**Product**
A tall, handleless oak sideboard for the living room, with drawers above doors, two lit windows and a soft light along its foot.

**Who it is for**
Households that keep table linen, dishes and glasses in one piece of furniture, and want to show a few things behind glass.

**Volume**
300 a year, delivered assembled.

**Size and mass**
- Width 1,700 to 2,100 mm, height up to 1,250 mm, depth up to 470 mm
- Empty mass up to 135 kg

**Use**
- No handles. Every front opens with bare fingers up to 20 mm thick, and closes softly by itself over the last stretch.
- Drawers take table mats of 450 x 300 mm lying flat, hold 25 kg each and travel at least 230 mm.
- Each shelf holds 20 kg and sags no more than 2 mm. The top holds 40 kg.
- Doors open at least 85 degrees without touching the fronts beside them. Nothing reaches more than 650 mm in front of the cabinet.

**Display**
- Windows run the full width of their fronts, with a border no wider than 12 mm.
- Vases up to 280 mm tall show behind the glass.
- The lamps themselves stay out of sight.

**Safety**
- With every door and drawer open and the drawers full, it must not tip when someone presses down with 200 N on the edge of a door.

**Where it stands**
- Against a wall, over a skirting board up to 25 mm thick and 100 mm high
- In a heated room with 30 to 65% relative humidity over the year; the fronts must neither jam nor crack
- On a 230 V household socket, with at most 30 W of lighting

**Design reasoning**

Heights below are from the floor and depths from the front face, in mm.

**1. What the room does to the oak**
Humidity of 30 to 65% moves oak between about 6 and 12% moisture, or 3% each way. At about 0.25% of size for each 1% of moisture, it moves 0.75% each way across the grain and hardly at all along it. This shapes the doors more than any load does.

**2. Three bays**
- Two bays fail on reach: even at 1,700 wide, each door is about 780 wide and swings well past 650.
- Four bays fail on the mats: even at 2,100 wide, a drawer is 431 inside, and the mats need 450.
- Three bays at 1,900 wide give fronts of 586 and drawers 528 inside.

**3. Height and depth**
- The stack is 74 to the doors, 766 of door, a 32 gap, a 175 drawer front, a 3 gap and a 60 head rail: 1,110. A second row of drawers would make at least 1,288, which is too high.
- A 350 drawer box is 318 long inside and takes the 300 mat. A 300 box leaves 268. With the 350 box the cabinet is 420 deep.

**4. Opening without handles**
Push latches need free travel behind every front and work against self-closing springs. I leave a 32 gap between drawers and doors instead. Fingers hook up behind a drawer or down behind a door, where a 9 mm bevel gives purchase. An L-shaped oak grip rail stands 23 behind the fronts' backs and hides the inside. Its lip is the channel's floor, 20 below the doors' top, and the doors' upper buffers shut against it.

**5. Windows without posts**
A 12 mm oak post beside the glass would keep only 2 mm of wood each side of an 8 mm dowel. Instead, the border is a 9 mm aluminium edging. Behind it, two S355 steel battens, 6 thick, tie the panel above the glass to the one below. The toughened pane is bedded in silicone and carries no load.

Beside the glass a batten is only 9 wide, so a push on the shut door bends it. After 1.6 mm its screw heads meet an oak door stop or the divider. I estimate 220 MPa at the most, against a yield of 355; this is to be tested.

**6. Doors that can swell**
- With upright grain, a door's free edge would move 564 x 0.75% = 4.2 mm, and the gap beside it is 3. So the grain runs across.
- A one-piece door would then change the distance between its hinges by 615 x 0.75% = 4.6 mm. The centre door is therefore three half-lapped fields on two oak battens, with round holes near each field's fixed height and slots elsewhere. The hinge distance now changes by (140 + 25) x 0.75% = 1.2 mm.
- Its seams are 2 mm, in line with the windows. The lower one closes by up to 1.9 mm.
- The glazed doors' lower panels move (382 - 271) x 0.75% = 0.8 mm between their screws. Round holes would leave 0.5 of play, and a panel could crack. The lowest holes in the steel battens are therefore upright slots, 6 long, which give a 3.5 screw 1.25 each way. The distance between these doors' hinges changes by up to (222 + 41) x 0.75% = 2.0 mm.

**7. Body and shelves**
- Panels are 19 mm edge-glued oak. The 19 mm panels and fronts weigh about 54 kg, so 25 mm stock would add 17 kg and bring the cabinet to about 137.
- Top, bottom, sides, dividers and decks are arranged to swell in depth together. Backs and drawer bottoms are 6 mm plywood.
- The top is 16 mm. With all 40 kg on one 624 bay it sags about 0.9 mm (5WL³/384EI, E = 11,000 MPa).
- The longest shelf is 622 x 340 x 18 plywood. Under 20 kg it sags 5 x 200 x 622³ / (384 x 8,000 x 165,240) = 0.5 mm.

**8. Drawers**
Beech boxes run on bought undermount runners with 260 travel. Contents of 25 kg and a 4.7 kg drawer load a pair rated at 40 kg. Each front is screwed on through 7 mm holes, so it can be set 1.75 each way.

**9. Staying upright**
A cabinet this shallow cannot meet the 200 N by its own weight. I estimate that it tips at about 50 N with everything open, the drawers full and the shelves empty. Wall fixing is therefore compulsory. Two steel brackets lie on the outer decks and reach the wall at height 926. Each holds (200 - 50) x 0.574 / 0.926 / 2 = 46 N, or up to 93 N if a push at one end loads only one. They draw out 30 to reach past a skirting board, and are fixed through the drawer openings with the cabinet in place. The pull runs along their slots, where only the clamping of the screws resists it until, after 25 to 30 of slip, the slots' ends meet the screws. Each bracket therefore still needs a locking screw through a round hole.

**10. Light**
Two 5 W bars hang under the outer decks, behind the grip rail. A 17 W bar hangs under the bottom's front edge, 1 mm above the doors' lower edge. An open door would bare it, so an oak shade strip, 3 thick and 9 high, is glued under the bottom in front of it and ends level with its underside. The strip may take a little light from the floor in front. A 36 W driver feeds all 27 W.

**Making, at 300 a year**
- Sides and dividers: routed panels, with rounded or relieved inside corners
- Top, bottom and decks: plain rectangles, sawn and bored in a jig
- Rails, uprights, spacers, door stops, shade strip and oak battens: planed strip, one section along the length, with routed housings in the uprights
- Fronts and door panels: routed from behind, then turned over for their front edges
- Drawer walls: routed beech, with the groove running through
- Backs, drawer bottoms and display shelves: plywood in stock thicknesses
- Centre shelf: edge-glued oak, sawn to size
- Steel battens: laser cut, drilled, the lowest holes milled into slots, and powder coated
- Window edging: one extruded section for both lengths, mitred, tapped and anodised
- Bought: glass, 35 mm cup hinges, runners, clips, lights, driver, foot switch, brackets, glides, buffers, pins, dowels and screws

**Order of assembly**
1. Dowel the plinth and rear rail under the bottom.
2. Join decks and dividers, and set them on the bottom.
3. Press on the sides, then add spacer blocks, grip rail and uprights.
4. Slide the backs down their grooves and screw them. Close the body with the top and head rail.
5. Fit door stops, shade strip, glides, runners, hinge plates, brackets and lights.
6. Lay in the shelves. The display shelves go in tilted by 28 degrees, past the uprights.
7. Build and hang the doors, then build and insert the drawers.

**Check against the brief**
- Volume of 300, delivered assembled: met; the processes need no tooling beyond jigs and one extrusion die.
- Size: met, 1,900 x 1,110 x 420.
- Mass: met, about 120 kg against 135.
- Fingers of 20: met, 32 high and 23 deep.
- Soft closing: met by the bought hinges and runners.
- Mats: met, 528 x 318 inside. Travel: met, 260 against 230.
- Drawer load: within the runners' rating; the whole drawer is to be tested.
- Shelf and top loads: 0.5 and 0.9 mm by calculation; to be tested.
- Doors: met, 95 degrees against 85, where the hinge stops them; their edges keep within the 3 gaps as they turn. Reach: met, less than the door's 586 width, against 650.
- Windows: met, full width with a 9 border (12 allowed) and 312 of clear glass. The border hides a vase's lowest 9.
- Hidden lamps: met for a standing or seated viewer: the display bars hang at 856, and the grip rail hides them from any eye above its underside at 808. With a door open, the shade strip covers the plinth bar's full height.
- Tipping: open until the brackets lock in their slots. Even then met only when fixed to the wall; to be tested.
- Skirting board: met. The sides end 20 short of the top's rear edge, so a 25 board holds the cabinet 5 off the wall.
- Humidity: open until the centre door's lower seam is settled, then to be tested. The lower seam keeps 0.1 mm at the wettest, but only at the average rate. Flat-sawn oak moves more, so the seam must be widened or the boards be quarter-sawn. The glazed doors' lower panels move 0.8 mm between their screws, within the slots' 1.25. The test must also show that the hinges take these panels' movement, up to 2.0 mm; if not, the lower hinges must sit nearer the fixed screws.
- Lighting: met, from a 230 V socket, with 27 W at the lamps against 30; the driver's own loss comes on top. If the 30 W counts at the socket, the driver's data sheet must show at least 90% efficiency.

design.py (build123d, millimetres) builds the pieces and their assembly, and ends with product, the parts list, where each made piece names the folder of its shop programs. Its other words: bodies: what moves as one, the first standing still; joins: how the copies of a body hold; joints: a tree, each at 0 in the pose drawn; holds_by: the pair that keeps a setting, or hand, or load; stops: copies that meet at the end of a range; loops: pins that close a linkage; cables: drawn only; order: each copy with the way it comes from, and how far; show: about six seconds of the product at work; carries: the load of its use; yearly: how many are made in a year; spec: the ratings, loads, sizes and flows of such a product; turn: leaves its place by turning. Part 1 of 2:

FILE: design.py
"""Handleless oak highboard: three drawers, three doors, two lit windows and a lit plinth."""
from build123d import *

# Each door is separate fields on two battens, so that the oak can swell and shrink between its hinges.
# Edges drawn sharp are broken by sanding or brushing before the coat
# Heights count from the floor and depths from the front face; hand is -1 on the left and +1 on the right.

# Frame and fronts
WIDTH, HEIGHT, DEPTH = 1900, 1110, 420
FRAME_W, FRAME_T, HEAD_H = 65, 42, 60
T, TOP_T = 19, 16                          # panels and fronts; the top
SIDE_D, SIDE_INSET = 400, 3
GAP, EASE = 3, 1.5                         # between fronts; chamfer of their edges
DRAWER_H, GRIP_GAP, DOOR_Z = 175, 32, 74
WINDOW_Z, WINDOW_H = 393, 330
EDGING_W, SEAM = 9, 2                      # window edging; between the fields of the centre door
EDGING_INSET = 1                           # behind the door's face
FINGER = 9                                 # bevel behind the edges that are pulled
HEAD_Z, TOP_Z = HEIGHT - HEAD_H, HEIGHT - TOP_T
BAY = (WIDTH - 2 * FRAME_W - GAP) / 3
FRONT_W, OPENING = BAY - GAP, BAY - T
DRAWER_Z = HEAD_Z - GAP - DRAWER_H
DOOR_TOP, WINDOW_TOP = DRAWER_Z - GRIP_GAP, WINDOW_Z + WINDOW_H
SIDE_X = WIDTH / 2 - SIDE_INSET - T        # inner face of a side
OUTER_W = SIDE_X - (BAY + T) / 2           # clear width of an outer bay
OUTER_X = SIDE_X - OUTER_W / 2

# Body
DOOR_GAP = 1.5                             # between a shut door and the body
CASE_Y, BACK_Y, REAR_RAIL_Y = T + DOOR_GAP, 388, 350  # front of bottom and dividers, backs, rear rail
BOTTOM_Z, DECK_Z = 84, 865                 # undersides of bottom and decks
GRIP_DEEP, LIP_T = 20, 12                  # floor of the grip channel below the doors' top; its thickness
STOP_Y, RELIEF_Z = 29, (369, 747)          # what backs the steel battens; the dividers' relief for them
PLY, BACK_GROOVE = 6, 5
PLAY, END_PLAY = 0.2, 0.5                  # in fittings; at each end of a loose length
FIT = 0.6                                  # room in grooves, notches and housings for stock and coat
TIGHT = 0.15                               # ribbed knock-in stems are drawn plain, at their mean oversize
CORNER_R = 6                               # inside corners and reliefs left by the router
GLIDE_D, GLIDE_H, STEM_D, STEM_L = 16, 3, 5, 12
FRONT_GLIDE_Y, SIDE_GLIDE_Y = 9, 375       # far forward, against the weight of open doors
SHELF_T, SHELF_Y, SHELF_PLAY = 18, (46, 386), 1
DECK_TOP, GROOVE_W = DECK_Z + T, PLY + FIT
GRIP_Z = DOOR_TOP - GRIP_DEEP - LIP_T
GRIP_H = DECK_TOP - GRIP_Z
NOTCH_Z, HOUSING_DEEP = (GRIP_Z - FIT / 2, DECK_TOP + FIT / 2), FRAME_T - CASE_Y + FIT
RAIL_Y = (FRAME_T, REAR_RAIL_Y)
BAY_X, DECK_X = (-BAY, 0, BAY), (-OUTER_X, 0, OUTER_X)

# Fittings on the 32 mm system: first row 37 behind the body's edge, which is 38.5 behind the fronts
PITCH, ROW_Y = 32, CASE_Y + 37
PIN_D, PIN_L, PIN_Y = 5, 8, (ROW_Y, ROW_Y + 9 * PITCH)  # shelf pins
PIN_Z = [WINDOW_Z - SHELF_T - PIN_D / 2 - i * PITCH for i in range(3)]
HINGE_Z = (160, 775)
RUNNER_Y = [ROW_Y + i * PITCH for i in (0, 1, 7, 8)]  # runners back to back take alternate holes
RUNNER_Z = 37                              # screw line above the deck
SPACER, SPACER_T = 60, SIDE_X - BAY - OPENING / 2  # blocks that bring fittings clear of the frame
SPACERS = [(ROW_Y + PITCH / 2, z) for z in HINGE_Z] + [(y + PITCH / 2, DECK_TOP + RUNNER_Z + PITCH / 2) for y in RUNNER_Y[::2]]
PAIR = (-PITCH / 2, PITCH / 2)
STOP_W = (WIDTH - OPENING) / 2 - FRAME_W - BAY  # door stop, flush with the spacers

# Dowels 8 x 35 and screws
DOWEL_D, IN_FACE, IN_EDGE, GLUE_ROOM = 8, 12, 23, 1
TOP_DROP = 3                               # dowels sit lower under the thin top, clear of its face
DOWEL_Y, UPRIGHT_DOWEL_Z = (81, 209, 337), (240, 480, 720, 1000)
LONG_DOWEL_X, DECK_DOWEL_X = (-780, -390, 0, 390, 780), (-200, 200)
RAIL_DOWEL_Z = [(GLIDE_H + BOTTOM_Z) / 2 + p for p in PAIR]
SCREW_D, PILOT, PILOT_DEEP, CLEAR, TAB = 3.5, 2.5, 15, 4, 2  # TAB: flange of a fitting
BACK_SCREW_X = (-230, 0, 230)
BACK_SCREWS = [(x, z + T / 2) for x in BACK_SCREW_X for z in (BOTTOM_Z, DECK_Z)]
SMALL_D, SMALL_PILOT, SMALL_CLEAR = 3, 2.1, 3.4  # screws of backs and clips
WASHER_D, WASHER_BORE, WASHER_T = 12, 4.3, 1  # DIN 9021 M4

# Drawers on 350 undermount runners: inside width is the opening less 42, bottom 13 up, rear notches 13 x 38
BOX_L, BOX_H, BOX_T, BOX_W = 350, 128, 16, OPENING - 42
BOX_LIP, BOX_GROOVE, NOTCH_W, BOX_LIFT = 13, 6, 38, 14
HOOK_D, HOOK_X, HOOK_Z = 6, 7, 26          # the runner's rear pin, from the end and foot of the box back
BOX_DOWEL_Z, FRONT_SCREWS = (45, 109), [(x, z) for x in (-190, 190) for z in (45, 109)]
FRONT_HOLE = 7                             # oversize, so that a front can be set 1.75 each way
STROKE, RAIL_X, RAIL_W = 260, 31, 16       # travel; middle of the rail from the wall, and its width
CLIP_W, CLIP_T, CLIP_SCREW_X = 50, 6, (18, 40)
CLIP_ARM, CLIP_ARM_T, CATCH_Y, BARB = 45, 3, 39, 1.8
BOX_Z, BOX_IN = DECK_TOP + BOX_LIFT, BOX_L - 2 * BOX_T
CLIP_X = OPENING / 2 - RAIL_X - RAIL_W / 2

# Doors on 35 mm cup hinges, screws 45 x 9.5; u counts inward from a door's edge
CUP_D, CUP_DEEP, CUP_U = 35, 13, 22
CUP_SCREWS = [(CUP_U + 9.5, z) for z in (-22.5, 22.5)]
OUTER_LINK = ((33, 39), (14.5, 17), (9.5, 17.5))  # u and y of the pin in the arm, the knee and the pin in the cup
INNER_LINK = ((40, 26), (23.5, 9), (13.5, 13))
SWING = 127                                # of the cup on its outer link, which opens the door 95 degrees
# The spring and damper inside each hinge and runner draw it shut and hold it there
WELL_U, CUP_RIM, LINK_T, LINK_W, HINGE_PIN = (6, 38), 0.8, 3.6, 10, 2
PLATE_Y, PLATE_H, ARM_W = (44, 84), 10, 14  # clip-on mounting plate; the arm over it
ARM_OUTLINE = [(11, 36), (37, 23), (43, 23), (43, 29), (36, 43), (23, 54), (23, 62), (11, 62)]
WALL_U = (T - GAP) / 2
DOOR_HAND = (-1, -1, 1)                    # the side on which each door is hinged
GLASS_T, GLASS_Y, GLASS_SLOT = 4, 3, 6
BED, GLASS_ROOM = 1, 1.5                   # silicone fills this room behind and round the pane
STEEL_T, LEG_U, LEG_Z, PAD = 6, (55, 75), (260, 803), 20  # steel battens
PAD_U, SCREW_EDGE = 40, 11                 # screws beside the window; a screw from its edge
STEEL_SLOT = 6                             # lets a glazed door's lower panel move on its lowest screws
BATTEN_U = sum(LEG_U) / 2
PANEL_SCREWS = [(BATTEN_U, LEG_Z[0] + SCREW_EDGE), (PAD_U, WINDOW_Z - SCREW_EDGE),
                (PAD_U, WINDOW_TOP + SCREW_EDGE), (BATTEN_U, LEG_Z[1] - SCREW_EDGE)]
STILE_SCREW, RAIL_SCREW = 135, FRONT_W / 2 - PAD_U  # from the middle of each edging
M3_DEEP, M3_CORE, M3_CORE_DEEP = 7.5, 2.5, 8.5  # the screws are set with threadlocker
BATTEN_W, BATTEN_T, BATTEN_Z, SLOT = 40, 18, (115, 803), 10  # oak battens of the centre door
LAP = 8                                    # half laps behind its seams
WINDOW_MID = WINDOW_Z + WINDOW_H / 2
FIXED_Z, SLOT_Z = (300, WINDOW_MID, 750, 785), (135, 365, 430, 686)  # each field is fast at one height and slides elsewhere
BUFFER_D, BUFFER_U, BUFFER_Z = 8, 20, (BOTTOM_Z + T / 2, GRIP_Z + LIP_T / 2)
EDGING_SCREWS = [place for s in (-1, 1) for place in ((EDGING_W / 2, WINDOW_MID + s * STILE_SCREW),
                 (PAD_U, WINDOW_MID + s * (WINDOW_H - EDGING_W) / 2))]

# Lighting and wall brackets
LED_W, LED_H, LED_L, PLINTH_LED_L = 11, 7, 500, 1700
LED_Y, PLINTH_LED_Y = 245, (CASE_Y + FRAME_T) / 2
SHADE_T = 3                                # strip in front of the plinth light
LED_SCREW_X, PLINTH_SCREW_X = (-200, 200), (-750, -250, 250, 750)
LEAD_HOLE, PLINTH_LEAD, BACK_LEAD_Z = 6, (PLINTH_LED_L / 2 + 25, BOTTOM_Z - 7), DECK_Z - 5  # passes a lead's 5 mm plug
DRIVER, DRIVER_Z, DRIVER_SCREW_X = (160, 28, 44), 40, (-88, 88)
CABLE_CLIP_Z, CABLE_CLIP_X, CLIP_EYE = (160, 480, 780), (300, 700), 5  # leads up the outer backs and along the rear rail
CORD_NOTCH = 16                            # in the left side: the cord leaves in front of a skirting board
SWITCH_AT, SWITCH_D, PLUG_AT = (-1010, 385, 0), 66, (-1075, 385, 0)  # on the floor beside the cabinet
BRACKET_W, BRACKET_L, BRACKET_H, WALL_SCREW_Z = 30, 125, 60, 42  # anti-tip brackets, lying on the outer decks
BRACKET_SCREW_Y, BRACKET_TRAVEL = (335, 357), 30  # they draw out to reach the wall over a skirting board
HATCH_W, HATCH_H = 44, 70                  # passes a bracket and a drill through the back

X, Y, Z = Vector(1, 0, 0), Vector(0, 1, 0), Vector(0, 0, 1)
HANDS, CUT = (-1, 1), Mode.SUBTRACT


def slab(x, y, z, mode=Mode.ADD):
    """A block between two limits on each axis."""
    with Locations((min(x), min(y), min(z))):
        Box(*(max(v) - min(v) for v in (x, y, z)), align=Align.MIN, mode=mode)


def seat(point, way):
    """The place of a screw, dowel or hole that goes in along way."""
    return Plane(Vector(point), z_dir=-way).location


def bore(points, way, d, depth, mode=CUT):
    with Locations(*[seat(p, way) for p in points]):
        Cylinder(d / 2, depth, align=(Align.CENTER, Align.CENTER, Align.MAX), mode=mode)


def face_dowels(points, way, drop=0):
    bore(points, way, DOWEL_D, IN_FACE - drop + GLUE_ROOM)


def edge_dowels(points, way, drop=0):
    bore(points, way, DOWEL_D, IN_EDGE + drop + GLUE_ROOM)


def glide_holes(places):
    bore([(x, y, GLIDE_H) for x, y in places], Z, STEM_D, STEM_L + 1)


def countersink(points, way, screw, clear, depth):
    with Locations(*[seat(p, way) for p in points]):
        CounterSinkHole(clear / 2, screw, depth, counter_sink_angle=90)


def sunk_slots(points, way, along, travel):
    """Countersunk slots in the flange of a fitting."""
    with BuildSketch(*[Plane(p, x_dir=along, z_dir=way) for p in points]) as mouths:
        SlotCenterToCenter(travel, 2 * SCREW_D)
    for mouth in mouths.sketch.faces():
        extrude(mouth, TAB, taper=40, mode=CUT)
        extrude(mouth, SCREW_D / 2 - 0.1, taper=45, mode=CUT)


def ease(part):
    chamfer(part.faces().sort_by(Axis.Y)[0].edges(), EASE)


def finger_bevel(part, edge):
    chamfer(part.faces().sort_by(Axis.Y)[-1].edges().sort_by(Axis.Z)[edge], FINGER)


def span(size):
    return -size / 2, size / 2


def frame_section(width):
    """A frame member's section, across and back from its face."""
    w = width / 2
    return [(EASE - w, 0), (w - EASE, 0), (w, EASE), (w, FRAME_T), (-w, FRAME_T), (-w, EASE)]


# ---------------------------------------------------------------- body
def make_top():
    with BuildPart() as top:
        slab(span(WIDTH), (FRAME_T, DEPTH), (0, TOP_T))
        face_dowels([(s * x, y, 0) for s in HANDS for x in (BAY / 2, SIDE_X + T / 2) for y in DOWEL_Y], Z, TOP_DROP)
        edge_dowels([(x, FRAME_T, TOP_T / 2) for x in LONG_DOWEL_X], Y)
    return top.part


def make_bottom():
    with BuildPart() as bottom:
        slab(span(2 * SIDE_X), (CASE_Y, BACK_Y), (0, T))
        for s in HANDS:
            edge_dowels([(s * SIDE_X, y, T / 2) for y in DOWEL_Y], -s * X)
            face_dowels([(s * BAY / 2, y, T) for y in DOWEL_Y], -Z)
        face_dowels([(x, y + T / 2, 0) for x in LONG_DOWEL_X for y in RAIL_Y], Z)
        bore([(mid + x, BACK_Y, T / 2) for mid in DECK_X for x in BACK_SCREW_X], -Y, SMALL_PILOT, PILOT_DEEP)
        bore([(x, PLINTH_LED_Y, 0) for x in PLINTH_SCREW_X], Z, SMALL_PILOT, PILOT_DEEP)
    return bottom.part


def make_side(hand):
    out = hand * X
    with BuildPart() as side:
        slab((0, hand * T), (FRAME_T, SIDE_D), (GLIDE_H, TOP_Z))
        slab((0, hand * BACK_GROOVE), (BACK_Y, BACK_Y + GROOVE_W), (GLIDE_H, TOP_Z), CUT)
        face_dowels([(0, y, z + T / 2) for y in DOWEL_Y for z in (BOTTOM_Z, DECK_Z)], out)
        face_dowels([(0, y + T / 2, z) for y in RAIL_Y for z in RAIL_DOWEL_Z], out)
        face_dowels([(0, y, z + p) for y, z in SPACERS for p in PAIR], out)
        bore([(0, y, z) for y in PIN_Y for z in PIN_Z], out, PIN_D, PIN_L + 1)
        edge_dowels([(hand * T / 2, y, TOP_Z) for y in DOWEL_Y], -Z, TOP_DROP)
        edge_dowels([(hand * T / 2, FRAME_T, z) for z in UPRIGHT_DOWEL_Z], Y)
        glide_holes([(hand * T / 2, SIDE_GLIDE_Y)])
        if hand < 0:
            with BuildSketch(Plane.YZ), Locations((SIDE_D, GLIDE_H)):
                RectangleRounded(2 * CORD_NOTCH, 2 * CORD_NOTCH, CORNER_R)
            extrude(amount=-T, mode=CUT)
    return side.part


def divider_outline():
    """Notched for the grip rail, and relieved for the glazed door's batten."""
    with BuildSketch(Plane.YZ) as outline:
        Polygon((CASE_Y, BOTTOM_Z + T), (SIDE_D, BOTTOM_Z + T), (SIDE_D, TOP_Z), (FRAME_T, TOP_Z), (FRAME_T, NOTCH_Z[1]),
                (FRAME_T + T, NOTCH_Z[1]), (FRAME_T + T, NOTCH_Z[0]), (CASE_Y, NOTCH_Z[0]), align=None)
        with Locations((CASE_Y, sum(RELIEF_Z) / 2)):
            RectangleRounded(2 * (STOP_Y - CASE_Y), RELIEF_Z[1] - RELIEF_Z[0], CORNER_R, mode=CUT)
    return outline.sketch.face()


def make_divider():
    with BuildPart() as divider:
        extrude(divider_outline(), T / 2, both=True)
        bore([(T / 2, FRAME_T + T, z) for z in NOTCH_Z], -X, 2 * CORNER_R, T)
        for s in HANDS:
            slab((s * T / 2, s * (T / 2 - BACK_GROOVE)), (BACK_Y, BACK_Y + GROOVE_W), (BOTTOM_Z, TOP_Z), CUT)
        bore([(T / 2, y + step, DECK_Z + T / 2) for y in DOWEL_Y for step in (0, PITCH)], -X, DOWEL_D, T)
        bore([(T / 2, y, z) for y in PIN_Y for z in PIN_Z], -X, PIN_D, T)
        bore([(T / 2, ROW_Y, z + p) for z in HINGE_Z for p in PAIR], -X, PILOT, T)
        bore([(T / 2, y, DECK_TOP + RUNNER_Z) for y in RUNNER_Y], -X, PILOT, T)
        edge_dowels([(0, y, TOP_Z) for y in DOWEL_Y], -Z, TOP_DROP)
        edge_dowels([(0, y, BOTTOM_Z + T) for y in DOWEL_Y], Z)
    return divider.part


def make_deck(width, step):
    """The panel under a drawer; step sets its dowels off from those of its neighbour."""
    with BuildPart() as deck:
        slab(span(width), (FRAME_T + T, BACK_Y), (0, T))
        for s in HANDS:
            edge_dowels([(s * width / 2, y + step, T / 2) for y in DOWEL_Y], -s * X)
        edge_dowels([(x, FRAME_T + T, T / 2) for x in DECK_DOWEL_X], Y)
        bore([(x, BACK_Y, T / 2) for x in BACK_SCREW_X], -Y, SMALL_PILOT, PILOT_DEEP)
    return deck.part


def make_outer_deck():
    with BuildPart() as deck:
        add(make_deck(OUTER_W, 0))
        bore([(x, LED_Y, 0) for x in LED_SCREW_X], Z, SMALL_PILOT, PILOT_DEEP)
        bore([(0, y, T) for y in BRACKET_SCREW_Y], -Z, PILOT, PILOT_DEEP)
    return deck.part


def make_centre_deck():
    return make_deck(OPENING, PITCH)


def housings(hand):
    """The recesses behind an upright that take the bottom's corner and the grip rail's lip; the side covers their round ends."""
    with BuildSketch(Plane.XZ.offset(-FRAME_T)) as recesses:
        for z, high in ((BOTTOM_Z, T), (GRIP_Z, LIP_T)):
            with Locations((-hand * FRAME_W / 2, z + high / 2)):
                RectangleRounded(2 * (FRAME_W - SIDE_INSET - T + CORNER_R), high + FIT, CORNER_R)
    return recesses.sketch.faces().sort_by(Axis.Z)


def make_upright(hand):
    with BuildPart() as upright:
        with BuildSketch(Plane.XY.offset(GLIDE_H)):
            Polygon(*frame_section(FRAME_W), align=None)
        extrude(amount=HEAD_Z - GLIDE_H)
        extrude(housings(hand), HOUSING_DEEP, dir=-Y, mode=CUT)
        face_dowels([(hand * (FRAME_W / 2 - SIDE_INSET - T / 2), FRAME_T, z) for z in UPRIGHT_DOWEL_Z], -Y)
        edge_dowels([(p, FRAME_T / 2, HEAD_Z) for p in PAIR], -Z)
        glide_holes([(0, FRONT_GLIDE_Y)])
    return upright.part


def make_door_stop():
    """Backs a glazed door's hinge side, so that a push on the shut door goes into the frame."""
    with BuildPart() as stop:
        slab(span(STOP_W), (STOP_Y, FRAME_T), (BOTTOM_Z + T + END_PLAY, GRIP_Z - END_PLAY))
    return stop.part


def make_shade_strip():
    """Hides the plinth light while a door is open, and ends level with its underside."""
    with BuildPart() as strip:
        slab(span(WIDTH - 2 * (FRAME_W + END_PLAY)), (0, SHADE_T), (-TAB - LED_H, 0))
    return strip.part


HEAD_SECTION = [(y, HEAD_H / 2 - z) for z, y in frame_section(HEAD_H)]


def make_head_rail():
    with BuildPart() as rail:
        with BuildSketch(Plane.YZ):
            Polygon(*HEAD_SECTION, align=None)
        extrude(amount=WIDTH / 2, both=True)
        face_dowels([(s * (WIDTH - FRAME_W) / 2 + p, FRAME_T / 2, 0) for s in HANDS for p in PAIR], Z)
        face_dowels([(x, FRAME_T, HEAD_H - TOP_T / 2) for x in LONG_DOWEL_X], -Y)
    return rail.part


GRIP_SECTION = [(CASE_Y - FRAME_T, 0), (T, 0), (T, GRIP_H), (0, GRIP_H), (0, LIP_T), (CASE_Y - FRAME_T, LIP_T)]


def make_grip_rail():
    """An L: its lip is the floor of the grip channel, and the doors shut against it."""
    with BuildPart() as rail:
        with BuildSketch(Plane.YZ):
            Polygon(*GRIP_SECTION, align=None)
        extrude(amount=SIDE_X - END_PLAY, both=True)
        face_dowels([(mid + x, T, GRIP_H - T / 2) for mid in DECK_X for x in DECK_DOWEL_X], -Y)
    return rail.part


def make_plinth():
    with BuildPart() as plinth:
        slab(span(2 * SIDE_X), (0, T), (GLIDE_H, BOTTOM_Z))
        edge_dowels([(x, T / 2, BOTTOM_Z) for x in LONG_DOWEL_X], -Z)
        for s in HANDS:
            edge_dowels([(s * SIDE_X, T / 2, z) for z in RAIL_DOWEL_Z], -s * X)
        bore([(PLINTH_LEAD[0], 0, PLINTH_LEAD[1])], Y, LEAD_HOLE, T)
        glide_holes([(s * BAY / 2, T / 2) for s in HANDS])
    return plinth.part


def make_rear_rail():
    with BuildPart() as rail:
        add(make_plinth())
        bore([(x, T, DRIVER_Z) for x in DRIVER_SCREW_X], -Y, PILOT, PILOT_DEEP)
    return rail.part


def make_spacer():
    with BuildPart() as spacer:
        slab((0, SPACER_T), span(SPACER), span(SPACER))
        edge_dowels([(0, 0, p) for p in PAIR], X)
        bore([(SPACER_T, p, q) for p in PAIR for q in PAIR], -X, PILOT, PILOT_DEEP)
    return spacer.part


def make_back(width):
    with BuildPart() as back:
        slab(span(width + 2 * (BACK_GROOVE - END_PLAY)), (0, PLY), (BOTTOM_Z, TOP_Z - 2 * END_PLAY))
        countersink([(x, PLY, z) for x, z in BACK_SCREWS], -Y, SMALL_D, SMALL_CLEAR, PLY)
    return back.part


def make_centre_back():
    return make_back(OPENING)


def hatch():
    with BuildSketch(Plane.XZ) as opening, Locations((0, DECK_TOP - END_PLAY + HATCH_H / 2)):
        RectangleRounded(HATCH_W, HATCH_H, CORNER_R)
    return opening.sketch.face()


def make_outer_back():
    with BuildPart() as back:
        add(make_back(OUTER_W))
        bore([(0, 0, BACK_LEAD_Z)], Y, LEAD_HOLE, PLY)
        extrude(hatch(), PLY, dir=Y, mode=CUT)
    return back.part


def make_shelf(width):
    with BuildPart() as shelf:
        slab(span(width - 2 * SHELF_PLAY), SHELF_Y, (0, SHELF_T))
    return shelf.part


def make_display_shelf():
    return make_shelf(OUTER_W)


def make_centre_shelf():
    return make_shelf(OPENING)


# ---------------------------------------------------------------- drawers
def make_drawer_front():
    with BuildPart() as front:
        slab(span(FRONT_W), (0, T), (0, DRAWER_H))
        ease(front)
        finger_bevel(front, 0)
        bore([(x, T, BOX_Z + z - DRAWER_Z) for x, z in FRONT_SCREWS], -Y, PILOT, PILOT_DEEP)
    return front.part


def box_wall(length):
    """A drawer wall with its inside on y = 0, grooved for the bottom."""
    slab(span(length), (0, BOX_T), (0, BOX_H))
    slab(span(length), (0, BOX_GROOVE), (BOX_LIP, BOX_LIP + GROOVE_W), CUT)


def box_end():
    box_wall(BOX_W)
    for s in HANDS:
        edge_dowels([(s * BOX_W / 2, BOX_T / 2, z) for z in BOX_DOWEL_Z], -s * X)

def make_box_side():
    with BuildPart() as side:
        box_wall(BOX_L)
        face_dowels([(s * (BOX_L - BOX_T) / 2, 0, z) for s in HANDS for z in BOX_DOWEL_Z], Y)
    return side.part


def make_box_front():
    with BuildPart() as front:
        box_end()
        bore([(x, 0, z) for x, z in FRONT_SCREWS], Y, FRONT_HOLE, BOX_T)
        bore([(s * (CLIP_X - x), 0, BOX_LIP / 2) for s in HANDS for x in CLIP_SCREW_X], Y, SMALL_PILOT, BOX_T)
    return front.part


def make_box_back():
    with BuildPart() as back:
        box_end()
        with BuildSketch(Plane.XZ):
            with Locations(*[(s * BOX_W / 2, 0) for s in HANDS]):
                RectangleRounded(2 * NOTCH_W, 2 * BOX_LIP, CORNER_R)
        extrude(amount=-BOX_T, mode=CUT)
        bore([(s * (BOX_W / 2 - HOOK_X), 0, HOOK_Z) for s in HANDS], Y, HOOK_D, BOX_T)
    return back.part

def make_box_bottom():
    with BuildPart() as bottom:
        lap = 2 * (BOX_GROOVE - END_PLAY)
        slab(span(BOX_W + lap), span(BOX_IN + lap), (0, PLY))
    return bottom.part


# ---------------------------------------------------------------- doors
def door_x(hand, u):
    return hand * (FRONT_W / 2 - u)


def cup_bores(hand, heights):
    bore([(door_x(hand, CUP_U), T, z) for z in heights], -Y, CUP_D, CUP_DEEP)
    bore([(door_x(hand, u), T, z + dz) for z in heights for u, dz in CUP_SCREWS], -Y, PILOT, PILOT_DEEP)


def buffer_holes(hand, heights):
    bore([(door_x(-hand, BUFFER_U), T, z) for z in heights], -Y, STEM_D, STEM_L + 1)


def centre_fields():
    """The centre door's lower, middle and upper field: half lapped, with seams in line with the windows."""
    with BuildPart() as door:
        slab(span(FRONT_W), (0, T), (DOOR_Z, DOOR_TOP))
        ease(door)
        finger_bevel(door, -1)
        front, rear = (T - PLAY) / 2, (T + PLAY) / 2
        for seam, lap in ((WINDOW_Z, WINDOW_Z - LAP), (WINDOW_TOP, WINDOW_TOP + LAP)):
            slab(span(FRONT_W), (0, rear), [seam + z for z in span(SEAM)], CUT)
            slab(span(FRONT_W), (front, rear), (seam, lap), CUT)
            slab(span(FRONT_W), (front, T), [lap + z for z in span(SEAM)], CUT)
        cup_bores(DOOR_HAND[1], HINGE_Z)
        buffer_holes(DOOR_HAND[1], BUFFER_Z)
        bore([(door_x(s, BATTEN_U), T, z) for s in HANDS for z in FIXED_Z + SLOT_Z], -Y, PILOT, PILOT_DEEP)
    return door.solids().sort_by(Axis.Z)


def make_centre_lower_panel():
    return centre_fields()[0]


def make_centre_middle_panel():
    return centre_fields()[1]


def make_centre_upper_panel():
    return centre_fields()[2]


def make_upper_panel(hand):
    with BuildPart() as panel:
        slab(span(FRONT_W), (0, T), (WINDOW_TOP, DOOR_TOP))
        ease(panel)
        finger_bevel(panel, -1)
        cup_bores(hand, HINGE_Z[1:])
        buffer_holes(hand, BUFFER_Z[1:])
        bore([(door_x(s, u), T, z) for s in HANDS for u, z in PANEL_SCREWS[2:]], -Y, PILOT, PILOT_DEEP)
    return panel.part


def make_lower_panel(hand):
    with BuildPart() as panel:
        slab(span(FRONT_W), (0, T), (DOOR_Z, WINDOW_Z))
        ease(panel)
        cup_bores(hand, HINGE_Z[:1])
        buffer_holes(hand, BUFFER_Z[:1])
        bore([(door_x(s, u), T, z) for s in HANDS for u, z in PANEL_SCREWS[:2]], -Y, PILOT, PILOT_DEEP)
    return panel.part


def make_oak_batten():
    with BuildPart() as batten:
        slab(span(BATTEN_W), (0, BATTEN_T), BATTEN_Z)
        bore([(0, 0, z) for z in FIXED_Z], Y, CLEAR, BATTEN_T)
        with BuildSketch(Plane.XZ), Locations(*[(0, z) for z in SLOT_Z]):
            SlotOverall(SLOT, CLEAR, rotation=90)
        extrude(amount=-BATTEN_T, mode=CUT)
    return batten.part


def make_steel_batten():
    """Ties upper panel, edging and lower panel together; along the window it hides behind the edging."""
    with BuildPart() as batten:
        with BuildSketch(Plane.XZ) as flat:
            lower = [(0, WINDOW_Z - PAD), (LEG_U[0], WINDOW_Z - PAD), (LEG_U[0], LEG_Z[0]), (LEG_U[1], LEG_Z[0])]
            window = [(LEG_U[1], WINDOW_Z + EDGING_W), (EDGING_W, WINDOW_Z + EDGING_W),
                      (EDGING_W, WINDOW_TOP - EDGING_W), (LEG_U[1], WINDOW_TOP - EDGING_W)]
            upper = [(LEG_U[1], LEG_Z[1]), (LEG_U[0], LEG_Z[1]), (LEG_U[0], WINDOW_TOP + PAD), (0, WINDOW_TOP + PAD)]
            Polygon(*lower, *window, *upper, align=None)
            fillet(flat.vertices(), STEEL_T / 2)
            with Locations(PANEL_SCREWS[0]):
                SlotOverall(STEEL_SLOT, CLEAR, rotation=90, mode=CUT)
        extrude(amount=STEEL_T / 2, both=True)
        bore([(u, STEEL_T / 2, z) for u, z in PANEL_SCREWS[1:]], -Y, CLEAR, STEEL_T)
        bore([(u, STEEL_T / 2, z) for u, z in EDGING_SCREWS], -Y, SMALL_CLEAR, STEEL_T)
    return batten.part


EDGING_SECTION = [(EDGING_INSET, 0), (T, 0), (T, EDGING_W), (GLASS_Y + GLASS_T + BED, EDGING_W),
                  (GLASS_Y + GLASS_T + BED, EDGING_W - GLASS_SLOT), (GLASS_Y, EDGING_W - GLASS_SLOT),
                  (GLASS_Y, EDGING_W), (EDGING_INSET, EDGING_W)]


def make_edging(length, screw_x):
    """Mitred window edging, outer face on z = 0, tapped M3 from behind."""
    with BuildPart() as edging:
        with BuildSketch(Plane.YZ):
            Polygon(*EDGING_SECTION, align=None)
        extrude(amount=length / 2, both=True)
        for s in HANDS:
            split(bisect_by=Plane((s * length / 2, 0, 0), z_dir=(-s, 0, -1)))
        for d, depth in ((SMALL_D, M3_DEEP), (M3_CORE, M3_CORE_DEEP)):
            bore([(s * screw_x, T, EDGING_W / 2) for s in HANDS], -Y, d, depth)
    return edging.part


def make_long_edging():
    return make_edging(FRONT_W, RAIL_SCREW)


def make_short_edging():
    return make_edging(WINDOW_H, STILE_SCREW)


# ---------------------------------------------------------------- bought parts
def make_pane():
    with BuildPart() as pane:
        less = 2 * (EDGING_W - GLASS_SLOT + GLASS_ROOM)
        slab(span(FRONT_W - less), (0, GLASS_T), span(WINDOW_H - less))
    return pane.part


def hinge_pins(end):
    """The pins of both links, in the arm (0) or in the cup (-1)."""
    with Locations(OUTER_LINK[end], INNER_LINK[end]):
        Cylinder(HINGE_PIN / 2, LINK_W + PLAY)


def make_hinge_cup():
    with BuildPart() as cup:
        bore([(CUP_U, T + CUP_RIM, 0)], -Y, CUP_D - PLAY, CUP_DEEP + CUP_RIM - PLAY, Mode.ADD)
        with BuildSketch(Plane.XZ.offset(-T)):
            with Locations((CUP_SCREWS[0][0], 0)):
                SlotOverall(60, 18, rotation=90)
        extrude(amount=-TAB)
        slab(WELL_U, (T - CUP_DEEP + 1, T + TAB), span(LINK_W + PLAY), CUT)
        hinge_pins(-1)
        countersink([(u, T + TAB, z) for u, z in CUP_SCREWS], -Y, SCREW_D, CLEAR, TAB)
    return cup.part


def make_link(points):
    """One of the two links that lift the door off the body as it turns; the outer one stops on the cup's rim."""
    with BuildPart() as link:
        with BuildSketch():
            for a, b in zip(points, points[1:]):
                SlotArc(Edge.make_line(a, b), LINK_T)
            with Locations(points[0], points[-1]):
                Circle(HINGE_PIN / 2 + 0.05, mode=CUT)
        extrude(amount=LINK_W / 2, both=True)
    return link.part


def plate_rib(play, mode):
    """The T on a mounting plate that the arm slides over."""
    top = WALL_U + PLATE_H
    slab((WALL_U, top), PLATE_Y, span(6 + play), mode)
    slab((top - 3 - play / 2, top + play / 2), PLATE_Y, span(LINK_W + play), mode)


def make_hinge_plate():
    with BuildPart() as plate:
        slab((WALL_U, WALL_U + TAB), (ROW_Y - 12, ROW_Y + 12), span(PITCH + 18))
        plate_rib(0, Mode.ADD)
        sunk_slots([(WALL_U + TAB, ROW_Y, p) for p in PAIR], -X, Z, 4)
    return plate.part


def make_hinge_arm():
    leaf, end = WALL_U + PLATE_H + PLAY / 2, PLATE_Y[1] + PLAY / 2
    with BuildPart() as arm:
        with BuildSketch():
            Polygon(*ARM_OUTLINE, align=None)
        extrude(amount=ARM_W / 2, both=True)
        slab((0, 2 * CUP_U), (T, PLATE_Y[0] - TAB), span(LINK_W + PLAY), CUT)
        hinge_pins(0)
        plate_rib(PLAY, CUT)
        with BuildSketch():  # the sprung catch drops behind the plate
            Polygon((leaf + 0.8, ROW_Y), (leaf + 0.8, end + 4), (leaf, end + 4), (leaf - 0.6, end + 1), (leaf - 0.6, end),
                    (leaf, end), (leaf, ROW_Y), align=None)
        extrude(amount=LINK_W / 2, both=True)
    return arm.part


def runner_x(hand, width):
    return [-hand * (RAIL_X + x) for x in span(width)]


RAIL_TOP, LUG_Y = BOX_LIFT + BOX_LIP, (BOX_L, BOX_L + 10)


def make_runner(hand):
    """The fixed half: wall flange, foot and track. A groove in the track ends the stroke."""
    length, track = (CASE_Y, CASE_Y + BOX_L), (T + BOX_T + TAB, CASE_Y + BOX_L)
    with BuildPart() as runner:
        slab((0, -hand * TAB), length, (0, RUNNER_Z + 8))
        slab((0, -hand * (RAIL_X + TAB / 2)), length, (0, TAB))
        slab(runner_x(hand, TAB), track, (0, BOX_LIFT))
        slab(runner_x(hand, RAIL_W - 2 * TAB), track, (BOX_LIFT, RAIL_TOP - TAB))
        slab(runner_x(hand, 5), (LUG_Y[0] - STROKE, LUG_Y[1]), (RAIL_TOP - 7, RAIL_TOP), CUT)
        countersink([(-hand * TAB, y, RUNNER_Z) for y in RUNNER_Y[:2]], hand * X, SCREW_D, CLEAR, TAB)
        sunk_slots([(-hand * TAB, y, RUNNER_Z) for y in RUNNER_Y[2:]], hand * X, Y, 6)
    return runner.part


def make_runner_rail(hand):
    """The moving half, with its stop lug, rear pin and a notch for the clip."""
    front, rear, pin_x = T + BOX_T, T + BOX_L + END_PLAY, -hand * ((OPENING - BOX_W) / 2 + HOOK_X)
    with BuildPart() as rail:
        slab(runner_x(hand, RAIL_W), (front, rear + 3), (BOX_LIFT - TAB, RAIL_TOP))
        slab(runner_x(hand, RAIL_W - 2 * TAB + PLAY), (front, rear + 3), (BOX_LIFT - PLAY / 2, RAIL_TOP - TAB), CUT)
        slab(runner_x(hand, 2 * TAB), (front, rear + 3), (0, BOX_LIFT), CUT)
        slab(runner_x(hand, 4), LUG_Y, (RAIL_TOP - 6, RAIL_TOP))
        slab(runner_x(hand, RAIL_W), (rear, rear + 3), (RAIL_TOP, BOX_LIFT + HOOK_Z + HOOK_D))
        bore([(pin_x, rear, BOX_LIFT + HOOK_Z)], -Y, HOOK_D - PLAY, 10, Mode.ADD)
        inner = runner_x(hand, RAIL_W)[1]
        slab((inner, inner + hand * TAB), (front + CATCH_Y - END_PLAY, front + CLIP_ARM + 1), (BOX_LIFT, RAIL_TOP), CUT)
    return rail.part


def make_clip(hand):
    """Locking clip: a spring arm whose barb drops into the rail, with a tab to squeeze it free."""
    with BuildPart() as clip:
        slab((0, -hand * CLIP_W), (0, CLIP_T), (0, BOX_LIP))
        with BuildSketch(Plane.XY.offset(1)):
            arm = [(0, 0), (0, CATCH_Y), (BARB, CATCH_Y), (BARB, CATCH_Y + 1), (0, CLIP_ARM),
                   (-8, CLIP_ARM + 14), (-11, CLIP_ARM + 13), (-CLIP_ARM_T, CLIP_ARM - 1), (-CLIP_ARM_T, 0)]
            Polygon(*[(hand * x, y) for x, y in arm[::hand]], align=None)
        extrude(amount=BOX_LIP - 3, dir=Z)
        countersink([(-hand * x, CLIP_T, BOX_LIP / 2) for x in CLIP_SCREW_X], -Y, SMALL_D, SMALL_CLEAR, CLIP_T)
    return clip.part


def make_turned(*outline):
    """A round part from its outline of radii and heights."""
    with BuildPart() as part:
        with BuildSketch(Plane.XZ):
            Polygon(*outline, align=None)
        revolve(axis=Axis.Z)
    return part.part


def make_wood_screw(d, length):
    return make_turned((0, -length), (d / 2, 1.2 * d - length), (d / 2, -d / 2), (d, 0), (0, 0))


def make_pan_screw(d, length, head, high):
    return make_turned((0, -length), (d / 4, -length), (d / 2, 0.8 * d - length), (d / 2, 0), (head / 2, 0),
                       (head / 2, high / 2), (head / 3, high), (0, high))


def make_knock_in(d, high):
    """A buffer or glide: a round head on a stem."""
    r = (STEM_D + TIGHT) / 2
    return make_turned((0, -high), (d / 2 - 1, -high), (d / 2, 0), (r, 0), (r, STEM_L), (0, STEM_L))


def make_dowel():
    r = (DOWEL_D - 0.1) / 2
    return make_turned((0, -IN_EDGE), (r - 1, -IN_EDGE), (r, 1 - IN_EDGE), (r, IN_FACE - 1), (r - 1, IN_FACE), (0, IN_FACE))


def make_shelf_pin():
    """Plain, to be moved by hand; the shelf's end keeps its collar against the wall."""
    with BuildPart() as pin:
        bore([(-PIN_L, 0, 0)], X, PIN_D, 2 * PIN_L, Mode.ADD)
        bore([(0, 0, 0)], -X, PIN_D + 3, SHELF_PLAY - PLAY, Mode.ADD)
    return pin.part


def make_led_bar(length):
    with BuildPart() as bar:
        slab(span(length), span(LED_W), (-TAB - LED_H, -TAB))  # channel, strip and diffuser as one
    return bar.part


def make_light_clip():
    """The bar snaps in from below, and pulls out by hand."""
    w, low = LED_W / 2, -TAB - LED_H
    with BuildPart() as clip:
        with BuildSketch(Plane.YZ):
            Polygon((0, 0), (0, -TAB), (w, -TAB), (w, low), (w - 0.4, low - 0.4), (w + 0.2, low - 1.5), (w + 1, low - 1.5), (w + 1, 0), align=None)
            mirror(about=Plane.YZ)
        extrude(amount=6, both=True)
        countersink([(0, 0, -TAB)], Z, SMALL_D, SMALL_CLEAR, TAB)
    return clip.part


def make_driver():
    with BuildPart() as driver:
        slab(span(DRIVER[0]), (0, DRIVER[1]), span(DRIVER[2]))
        fillet(driver.edges().filter_by(Axis.X), 3)
        slab(span(2 * DRIVER_SCREW_X[1] + 14), (0, TAB), span(20))
        countersink([(x, TAB, 0) for x in DRIVER_SCREW_X], -Y, SCREW_D, CLEAR, TAB)
    return driver.part


def make_plug():
    """Europlug, EN 50075: pins 4 x 19 at 18."""
    with BuildPart() as plug:
        slab((-34, 0), span(35), (0, 14))
        chamfer(plug.edges().filter_by(Axis.X), 4.5)
        bore([(-34, y, 7) for y in span(18)], -X, 4, 19, Mode.ADD)
    return plug.part


def make_cable_clip():
    with BuildPart() as clip:
        slab(span(20), (0, TAB), span(20))
        slab(span(10), (TAB, CLIP_EYE + 4.5), span(10))
        slab(span(6), (TAB, CLIP_EYE + 3), span(10), CUT)
    return clip.part


def make_bracket():
    # The cabinet must be fixed to the wall: with the drawer out, through this slot, by a screw and plug that suit the wall
    with BuildPart() as bracket:
        slab(span(BRACKET_W), (DEPTH - BRACKET_L, DEPTH), (0, TAB))
        slab(span(BRACKET_W), (DEPTH - TAB, DEPTH), (0, BRACKET_H))
        first, last = BRACKET_SCREW_Y[0] - BRACKET_TRAVEL, BRACKET_SCREW_Y[1]
        sunk_slots([(0, (first + last) / 2, TAB)], -Z, Y, last - first)
        with BuildSketch(Plane.XZ.offset(-DEPTH)), Locations((0, WALL_SCREW_Z)):
            SlotOverall(20, 6.5, rotation=90)
        extrude(amount=TAB, mode=CUT)
    return bracket.part


# ---------------------------------------------------------------- where the small parts go
def dowelled_joints():
    """The piece bored in its face, the piece bored in its edge, the way into the second, and the places."""
    rails, decks = ("Plinth-1", "Rear rail-1"), ("Outer deck-1", "Centre deck-1", "Outer deck-2")
    deck_z = DECK_Z + T / 2
    for i, (s, name) in enumerate(zip(HANDS, ("Left", "Right"))):
        side, upright, divider, deck = f"{name} side-1", f"{name} upright-1", f"Divider-{i + 1}", decks[2 * i]
        x, mid = s * SIDE_X, s * (SIDE_X + T / 2)
        yield side, "Bottom-1", -s * X, [(x, y, BOTTOM_Z + T / 2) for y in DOWEL_Y]
        yield side, deck, -s * X, [(x, y, deck_z) for y in DOWEL_Y]
        for rail, y in zip(rails, RAIL_Y):
            yield side, rail, -s * X, [(x, y + T / 2, z) for z in RAIL_DOWEL_Z]
        for spacer, (y, z) in zip(some("Spacer", 4, i), SPACERS):
            yield side, spacer, -s * X, [(x, y, z + p) for p in PAIR]
        yield divider, deck, s * X, [(s * (BAY + T) / 2, y, deck_z) for y in DOWEL_Y]
        yield divider, decks[1], -s * X, [(s * OPENING / 2, y + PITCH, deck_z) for y in DOWEL_Y]
        yield "Bottom-1", divider, Z, [(s * BAY / 2, y, BOTTOM_Z + T) for y in DOWEL_Y]
        yield "Top-1", divider, -Z, [(s * BAY / 2, y, TOP_Z - TOP_DROP) for y in DOWEL_Y]
        yield "Top-1", side, -Z, [(mid, y, TOP_Z - TOP_DROP) for y in DOWEL_Y]
        yield upright, side, Y, [(mid, FRAME_T, z) for z in UPRIGHT_DOWEL_Z]
        yield "Head rail-1", upright, -Z, [(s * (WIDTH - FRAME_W) / 2 + p, FRAME_T / 2, HEAD_Z) for p in PAIR]
        yield "Bottom-1", rails[i], -Z, [(x, RAIL_Y[i] + T / 2, BOTTOM_Z) for x in LONG_DOWEL_X]
    yield "Head rail-1", "Top-1", Y, [(x, FRAME_T, TOP_Z + TOP_T / 2) for x in LONG_DOWEL_X]
    for i in range(3):
        yield "Grip rail-1", decks[i], Y, [(DECK_X[i] + x, FRAME_T + T, deck_z) for x in DECK_DOWEL_X]
        for side, s in zip(some("Box side", 2, i), HANDS):
            for end, y in ((f"Box front-{i + 1}", T + BOX_T / 2), (f"Box back-{i + 1}", T + BOX_L - BOX_T / 2)):
                yield side, end, -s * X, [(BAY_X[i] + s * BOX_W / 2, y, BOX_Z + z) for z in BOX_DOWEL_Z]


def some(piece, count=1, lot=0):
    """The names of count copies; lot picks the first, second or third such set."""
    return [f"{piece}-{lot * count + n + 1}" for n in range(count)]


DOWELS = {f"Dowel-{n}": dowel for n, dowel in enumerate(
    ((face, edge, seat(p, way)) for face, edge, way, places in dowelled_joints() for p in places), 1)}
DOORS = list(zip(BAY_X, DOOR_HAND))
GLAZED = (-BAY, BAY)
HINGES = [Location((x + door_x(hand, 0), 0, z), (0, 90 + 90 * hand, 0)) for x, hand in DOORS for z in HINGE_Z]
SHELF_PINS = [Location((mid + s * width / 2, y, PIN_Z[0]), (0, 0, 90 - 90 * s))
              for mid, width in zip(DECK_X, (OUTER_W, OPENING, OUTER_W)) for s in HANDS for y in PIN_Y]
LIGHT_CLIPS = [(x, PLINTH_LED_Y, BOTTOM_Z) for x in PLINTH_SCREW_X] + [(s * OUTER_X + x, LED_Y, DECK_Z) for s in HANDS for x in LED_SCREW_X]
FRONT_SEATS = [seat((mid + x, T + BOX_T + WASHER_T, BOX_Z + z), -Y) for mid in BAY_X for x, z in FRONT_SCREWS]
BATTEN_SEATS = [seat((door_x(s, BATTEN_U), T + BATTEN_T + WASHER_T, z), -Y) for s in HANDS for z in FIXED_Z + SLOT_Z]
GLIDES = [(s * x, y, GLIDE_H) for s in HANDS for x, y in (((WIDTH - FRAME_W) / 2, FRONT_GLIDE_Y), (SIDE_X + T / 2, SIDE_GLIDE_Y),
                                                          *[(BAY / 2, y + T / 2) for y in RAIL_Y])]

if __name__ == "__main__":
    divider, outer_deck, spacer, outer_back = make_divider(), make_outer_deck(), make_spacer(), make_outer_back()
    drawer_front, box_side, box_front, box_back = make_drawer_front(), make_box_side(), make_box_front(), make_box_back()
    box_bottom, outer_shelf = make_box_bottom(), make_display_shelf()
    oak_batten, steel_batten, pane = make_oak_batten(), make_steel_batten(), make_pane()
    long_edging, short_edging = make_long_edging(), make_short_edging()
    cup, arm, plate = make_hinge_cup(), make_hinge_arm(), make_hinge_plate()
    outer_link, inner_link, door_stop, bracket = make_link(OUTER_LINK), make_link(INNER_LINK), make_door_stop(), make_bracket()
    led_bar, light_clip, cable_clip = make_led_bar(LED_L), make_light_clip(), make_cable_clip()
    runner, rail, clip = ({s: make(s) for s in HANDS} for make in (make_runner, make_runner_rail, make_clip))
    dowel, pin = make_dowel(), make_shelf_pin()

    screw, small_screw, light_screw = make_wood_screw(SCREW_D, 16), make_wood_screw(SMALL_D, 20), make_wood_screw(SMALL_D, 16)
    panel_screw, front_screw, batten_screw = (make_pan_screw(SCREW_D, length, 6.6, 2.9) for length in (19, 30, 32))
    washer = make_turned((WASHER_BORE / 2, -WASHER_T), (WASHER_D / 2, -WASHER_T), (WASHER_D / 2, 0), (WASHER_BORE / 2, 0))
    m3_screw = make_pan_screw(SMALL_D, 12, 5.6, 2.4)
    buffer, glide = make_knock_in(BUFFER_D, DOOR_GAP), make_knock_in(GLIDE_D, GLIDE_H)
    foot_switch = make_turned((0, 0), (SWITCH_D / 2, 0), (SWITCH_D / 2, 14), (24, 22), (11, 24), (11, 30), (0, 30))  # button and housing as one

    assembly = Compound(children=[
        Location((0, 0, TOP_Z)) * make_top(),  # Top-1
        Location((0, 0, BOTTOM_Z)) * make_bottom(),  # Bottom-1
        Location((-SIDE_X, 0, 0)) * make_side(-1),  # Left side-1
        Location((SIDE_X, 0, 0)) * make_side(1),  # Right side-1
        *[Location((s * BAY / 2, 0, 0)) * divider for s in HANDS],  # Divider
        *[Location((s * OUTER_X, 0, DECK_Z)) * outer_deck for s in HANDS],  # Outer deck
        Location((0, 0, DECK_Z)) * make_centre_deck(),  # Centre deck-1
        Location(((FRAME_W - WIDTH) / 2, 0, 0)) * make_upright(-1),  # Left upright-1
        Location(((WIDTH - FRAME_W) / 2, 0, 0)) * make_upright(1),  # Right upright-1
        *[Location((s * (BAY + (OPENING + STOP_W) / 2), 0, 0)) * door_stop for s in HANDS],  # Door stop
        Location((0, CASE_Y, BOTTOM_Z)) * make_shade_strip(),  # Shade strip-1
        Location((0, 0, HEAD_Z)) * make_head_rail(),  # Head rail-1
        Location((0, FRAME_T, GRIP_Z)) * make_grip_rail(),  # Grip rail-1
        Location((0, FRAME_T, 0)) * make_plinth(),  # Plinth-1
        Location((0, REAR_RAIL_Y, 0)) * make_rear_rail(),  # Rear rail-1
        *[Location((s * SIDE_X, y, z), (0, 0, 90 + 90 * s)) * spacer for s in HANDS for y, z in SPACERS],  # Spacer
        *[Location((s * OUTER_X, BACK_Y, 0)) * outer_back for s in HANDS],  # Outer back
        Location((0, BACK_Y, 0)) * make_centre_back(),  # Centre back-1
        *[Location((s * OUTER_X, 0, WINDOW_Z - SHELF_T)) * outer_shelf for s in HANDS],  # Display shelf
        Location((0, 0, WINDOW_Z - SHELF_T)) * make_centre_shelf(),  # Centre shelf-1
        *[Location((x, 0, DRAWER_Z)) * drawer_front for x in BAY_X],  # Drawer front
        *[Location((x + s * BOX_W / 2, T + BOX_L / 2, BOX_Z), (0, 0, -90 * s)) * box_side for x in BAY_X for s in HANDS],  # Box side
        *[Location((x, T + BOX_T, BOX_Z), (0, 0, 180)) * box_front for x in BAY_X],  # Box front
        *[Location((x, T + BOX_L - BOX_T, BOX_Z)) * box_back for x in BAY_X],  # Box back
        *[Location((x, T + BOX_L / 2, BOX_Z + BOX_LIP)) * box_bottom for x in BAY_X],  # Box bottom
        Location((0, 0, 0)) * make_centre_lower_panel(),  # Centre lower panel-1
        Location((0, 0, 0)) * make_centre_middle_panel(),  # Centre middle panel-1
        Location((0, 0, 0)) * make_centre_upper_panel(),  # Centre upper panel-1
        *[Location((door_x(s, BATTEN_U), T, 0)) * oak_batten for s in HANDS],  # Oak batten
        Location((-BAY, 0, 0)) * make_upper_panel(-1),  # Left upper panel-1
        Location((-BAY, 0, 0)) * make_lower_panel(-1),  # Left lower panel-1
        Location((BAY, 0, 0)) * make_upper_panel(1),  # Right upper panel-1
        Location((BAY, 0, 0)) * make_lower_panel(1),  # Right lower panel-1
        *[Location((x + door_x(s, 0), T + STEEL_T / 2, 0), (0, 0, 90 + 90 * s)) * steel_batten for x in GLAZED for s in HANDS],  # Steel batten
        *[Location((x, 0, WINDOW_MID + s * WINDOW_H / 2), (0, 90 + 90 * s, 0)) * long_edging for x in GLAZED for s in HANDS],  # Long edging
        *[Location((x + door_x(s, 0), 0, WINDOW_MID), (0, -90 * s, 0)) * short_edging for x in GLAZED for s in HANDS],  # Short edging
        *[Location((x, GLASS_Y, WINDOW_MID)) * pane for x in GLAZED],  # Pane
        *[place * cup for place in HINGES],  # Hinge cup
        *[place * outer_link for place in HINGES],  # Outer link
        *[place * inner_link for place in HINGES],  # Inner link
        *[place * arm for place in HINGES],  # Hinge arm
        *[place * plate for place in HINGES],  # Hinge plate
        *[seat((x + door_x(-hand, BUFFER_U), T, z), Y) * buffer for x, hand in DOORS for z in BUFFER_Z],  # Buffer
        *[Location((x - OPENING / 2, 0, DECK_TOP)) * runner[-1] for x in BAY_X],  # Left runner
        *[Location((x + OPENING / 2, 0, DECK_TOP)) * runner[1] for x in BAY_X],  # Right runner
        *[Location((x - OPENING / 2, 0, DECK_TOP)) * rail[-1] for x in BAY_X],  # Left runner rail
        *[Location((x + OPENING / 2, 0, DECK_TOP)) * rail[1] for x in BAY_X],  # Right runner rail
        *[Location((x - CLIP_X, T + BOX_T, BOX_Z)) * clip[-1] for x in BAY_X],  # Left clip
        *[Location((x + CLIP_X, T + BOX_T, BOX_Z)) * clip[1] for x in BAY_X],  # Right clip
        *[Location((s * OUTER_X, LED_Y, DECK_Z)) * led_bar for s in HANDS],  # Display light
        Location((0, PLINTH_LED_Y, BOTTOM_Z)) * make_led_bar(PLINTH_LED_L),  # Plinth light-1
        *[Location(p) * light_clip for p in LIGHT_CLIPS],  # Light clip
        Location((0, REAR_RAIL_Y + T, DRIVER_Z)) * make_driver(),  # Driver-1
        *[Location((s * OUTER_X, BACK_Y + PLY, z)) * cable_clip for s in HANDS for z in CABLE_CLIP_Z],  # Cable clip
        *[Location((s * x, REAR_RAIL_Y + T, DRIVER_Z), (0, 90, 0)) * cable_clip for s in HANDS for x in CABLE_CLIP_X],  # Cable clip
        Location(SWITCH_AT) * foot_switch,  # Foot switch-1
        Location(PLUG_AT) * make_plug(),  # Mains plug-1
        *[Location((s * OUTER_X, 0, DECK_TOP)) * bracket for s in HANDS],  # Wall bracket
        *[Location(p) * glide for p in GLIDES],  # Glide
        *[place * pin for place in SHELF_PINS],  # Shelf pin
        *[place * dowel for _, _, place in DOWELS.values()],  # Dowel
        *[place * seat((u, T + TAB, z), -Y) * screw for place in HINGES for u, z in CUP_SCREWS],  # Cup screw
        *[place * seat((WALL_U + TAB, ROW_Y, p), -X) * screw for place in HINGES for p in PAIR],  # Plate screw
        *[seat((x + s * (OPENING / 2 - TAB), y, DECK_TOP + RUNNER_Z), s * X) * screw
          for i, s in enumerate(HANDS) for x in BAY_X for y in RUNNER_Y[i::2]],  # Runner screw
        *[seat((x, REAR_RAIL_Y + T + TAB, DRIVER_Z), -Y) * screw for x in DRIVER_SCREW_X],  # Driver screw
        *[seat((s * OUTER_X, y, DECK_TOP + TAB), -Z) * screw for s in HANDS for y in BRACKET_SCREW_Y],  # Bracket screw
        *[place * front_screw for place in FRONT_SEATS],  # Front screw
        *[place * washer for place in FRONT_SEATS],  # Front washer
        *[seat((mid + s * (CLIP_X - x), T + BOX_T + CLIP_T, BOX_Z + BOX_LIP / 2), -Y) * small_screw
          for mid in BAY_X for s in HANDS for x in CLIP_SCREW_X],  # Clip screw
        *[seat((mid + x, BACK_Y + PLY, z), -Y) * small_screw for mid in DECK_X for x, z in BACK_SCREWS],  # Back screw
        *[seat((x, y, z - TAB), Z) * light_screw for x, y, z in LIGHT_CLIPS],  # Light screw
        *[seat((x + door_x(s, u), T + STEEL_T, z), -Y) * panel_screw for x in GLAZED for s in HANDS for u, z in PANEL_SCREWS],  # Panel screw
        *[seat((x + door_x(s, u), T + STEEL_T, z), -Y) * m3_screw for x in GLAZED for s in HANDS for u, z in EDGING_SCREWS],  # Edging screw
        *[place * batten_screw for place in BATTEN_SEATS],  # Batten screw
        *[place * washer for place in BATTEN_SEATS],  # Batten washer
    ])


# ---------------------------------------------------------------- how it goes together
def put(copies, way, travel=40):
    return {"put": copies, "from": way, "travel": travel}


def put_inside(copies, way):
    """In through the open front, then onto its place."""
    return {"put": copies, "path": [way * 100, -Y * DEPTH]}


def dowel_on(copies, onto, way, group=None):
    """Two steps: dowels into the pieces whose names begin as in onto, then the copies over them."""
    dowels = [name for name, (a, b, _) in DOWELS.items() if a in copies and b.startswith(onto) or b in copies and a.startswith(onto)]
    return [put(dowels, way), put([group] if group else copies, way)]


def drawer_steps(i):
    n = i + 1
    return [{"put": [f"Box front-{n}"]}, put([f"Left clip-{n}", f"Right clip-{n}"], Y), put(some("Clip screw", 4, i), Y),
            put([f"Box bottom-{n}"], Y), put([f"Box back-{n}"], Y),
            *[step for side, s in zip(some("Box side", 2, i), HANDS) for step in dowel_on([side], "Box", s * X)],
            put([f"Drawer front-{n}"], -Y), put(some("Front washer", 4, i), Y), put(some("Front screw", 4, i), Y)]
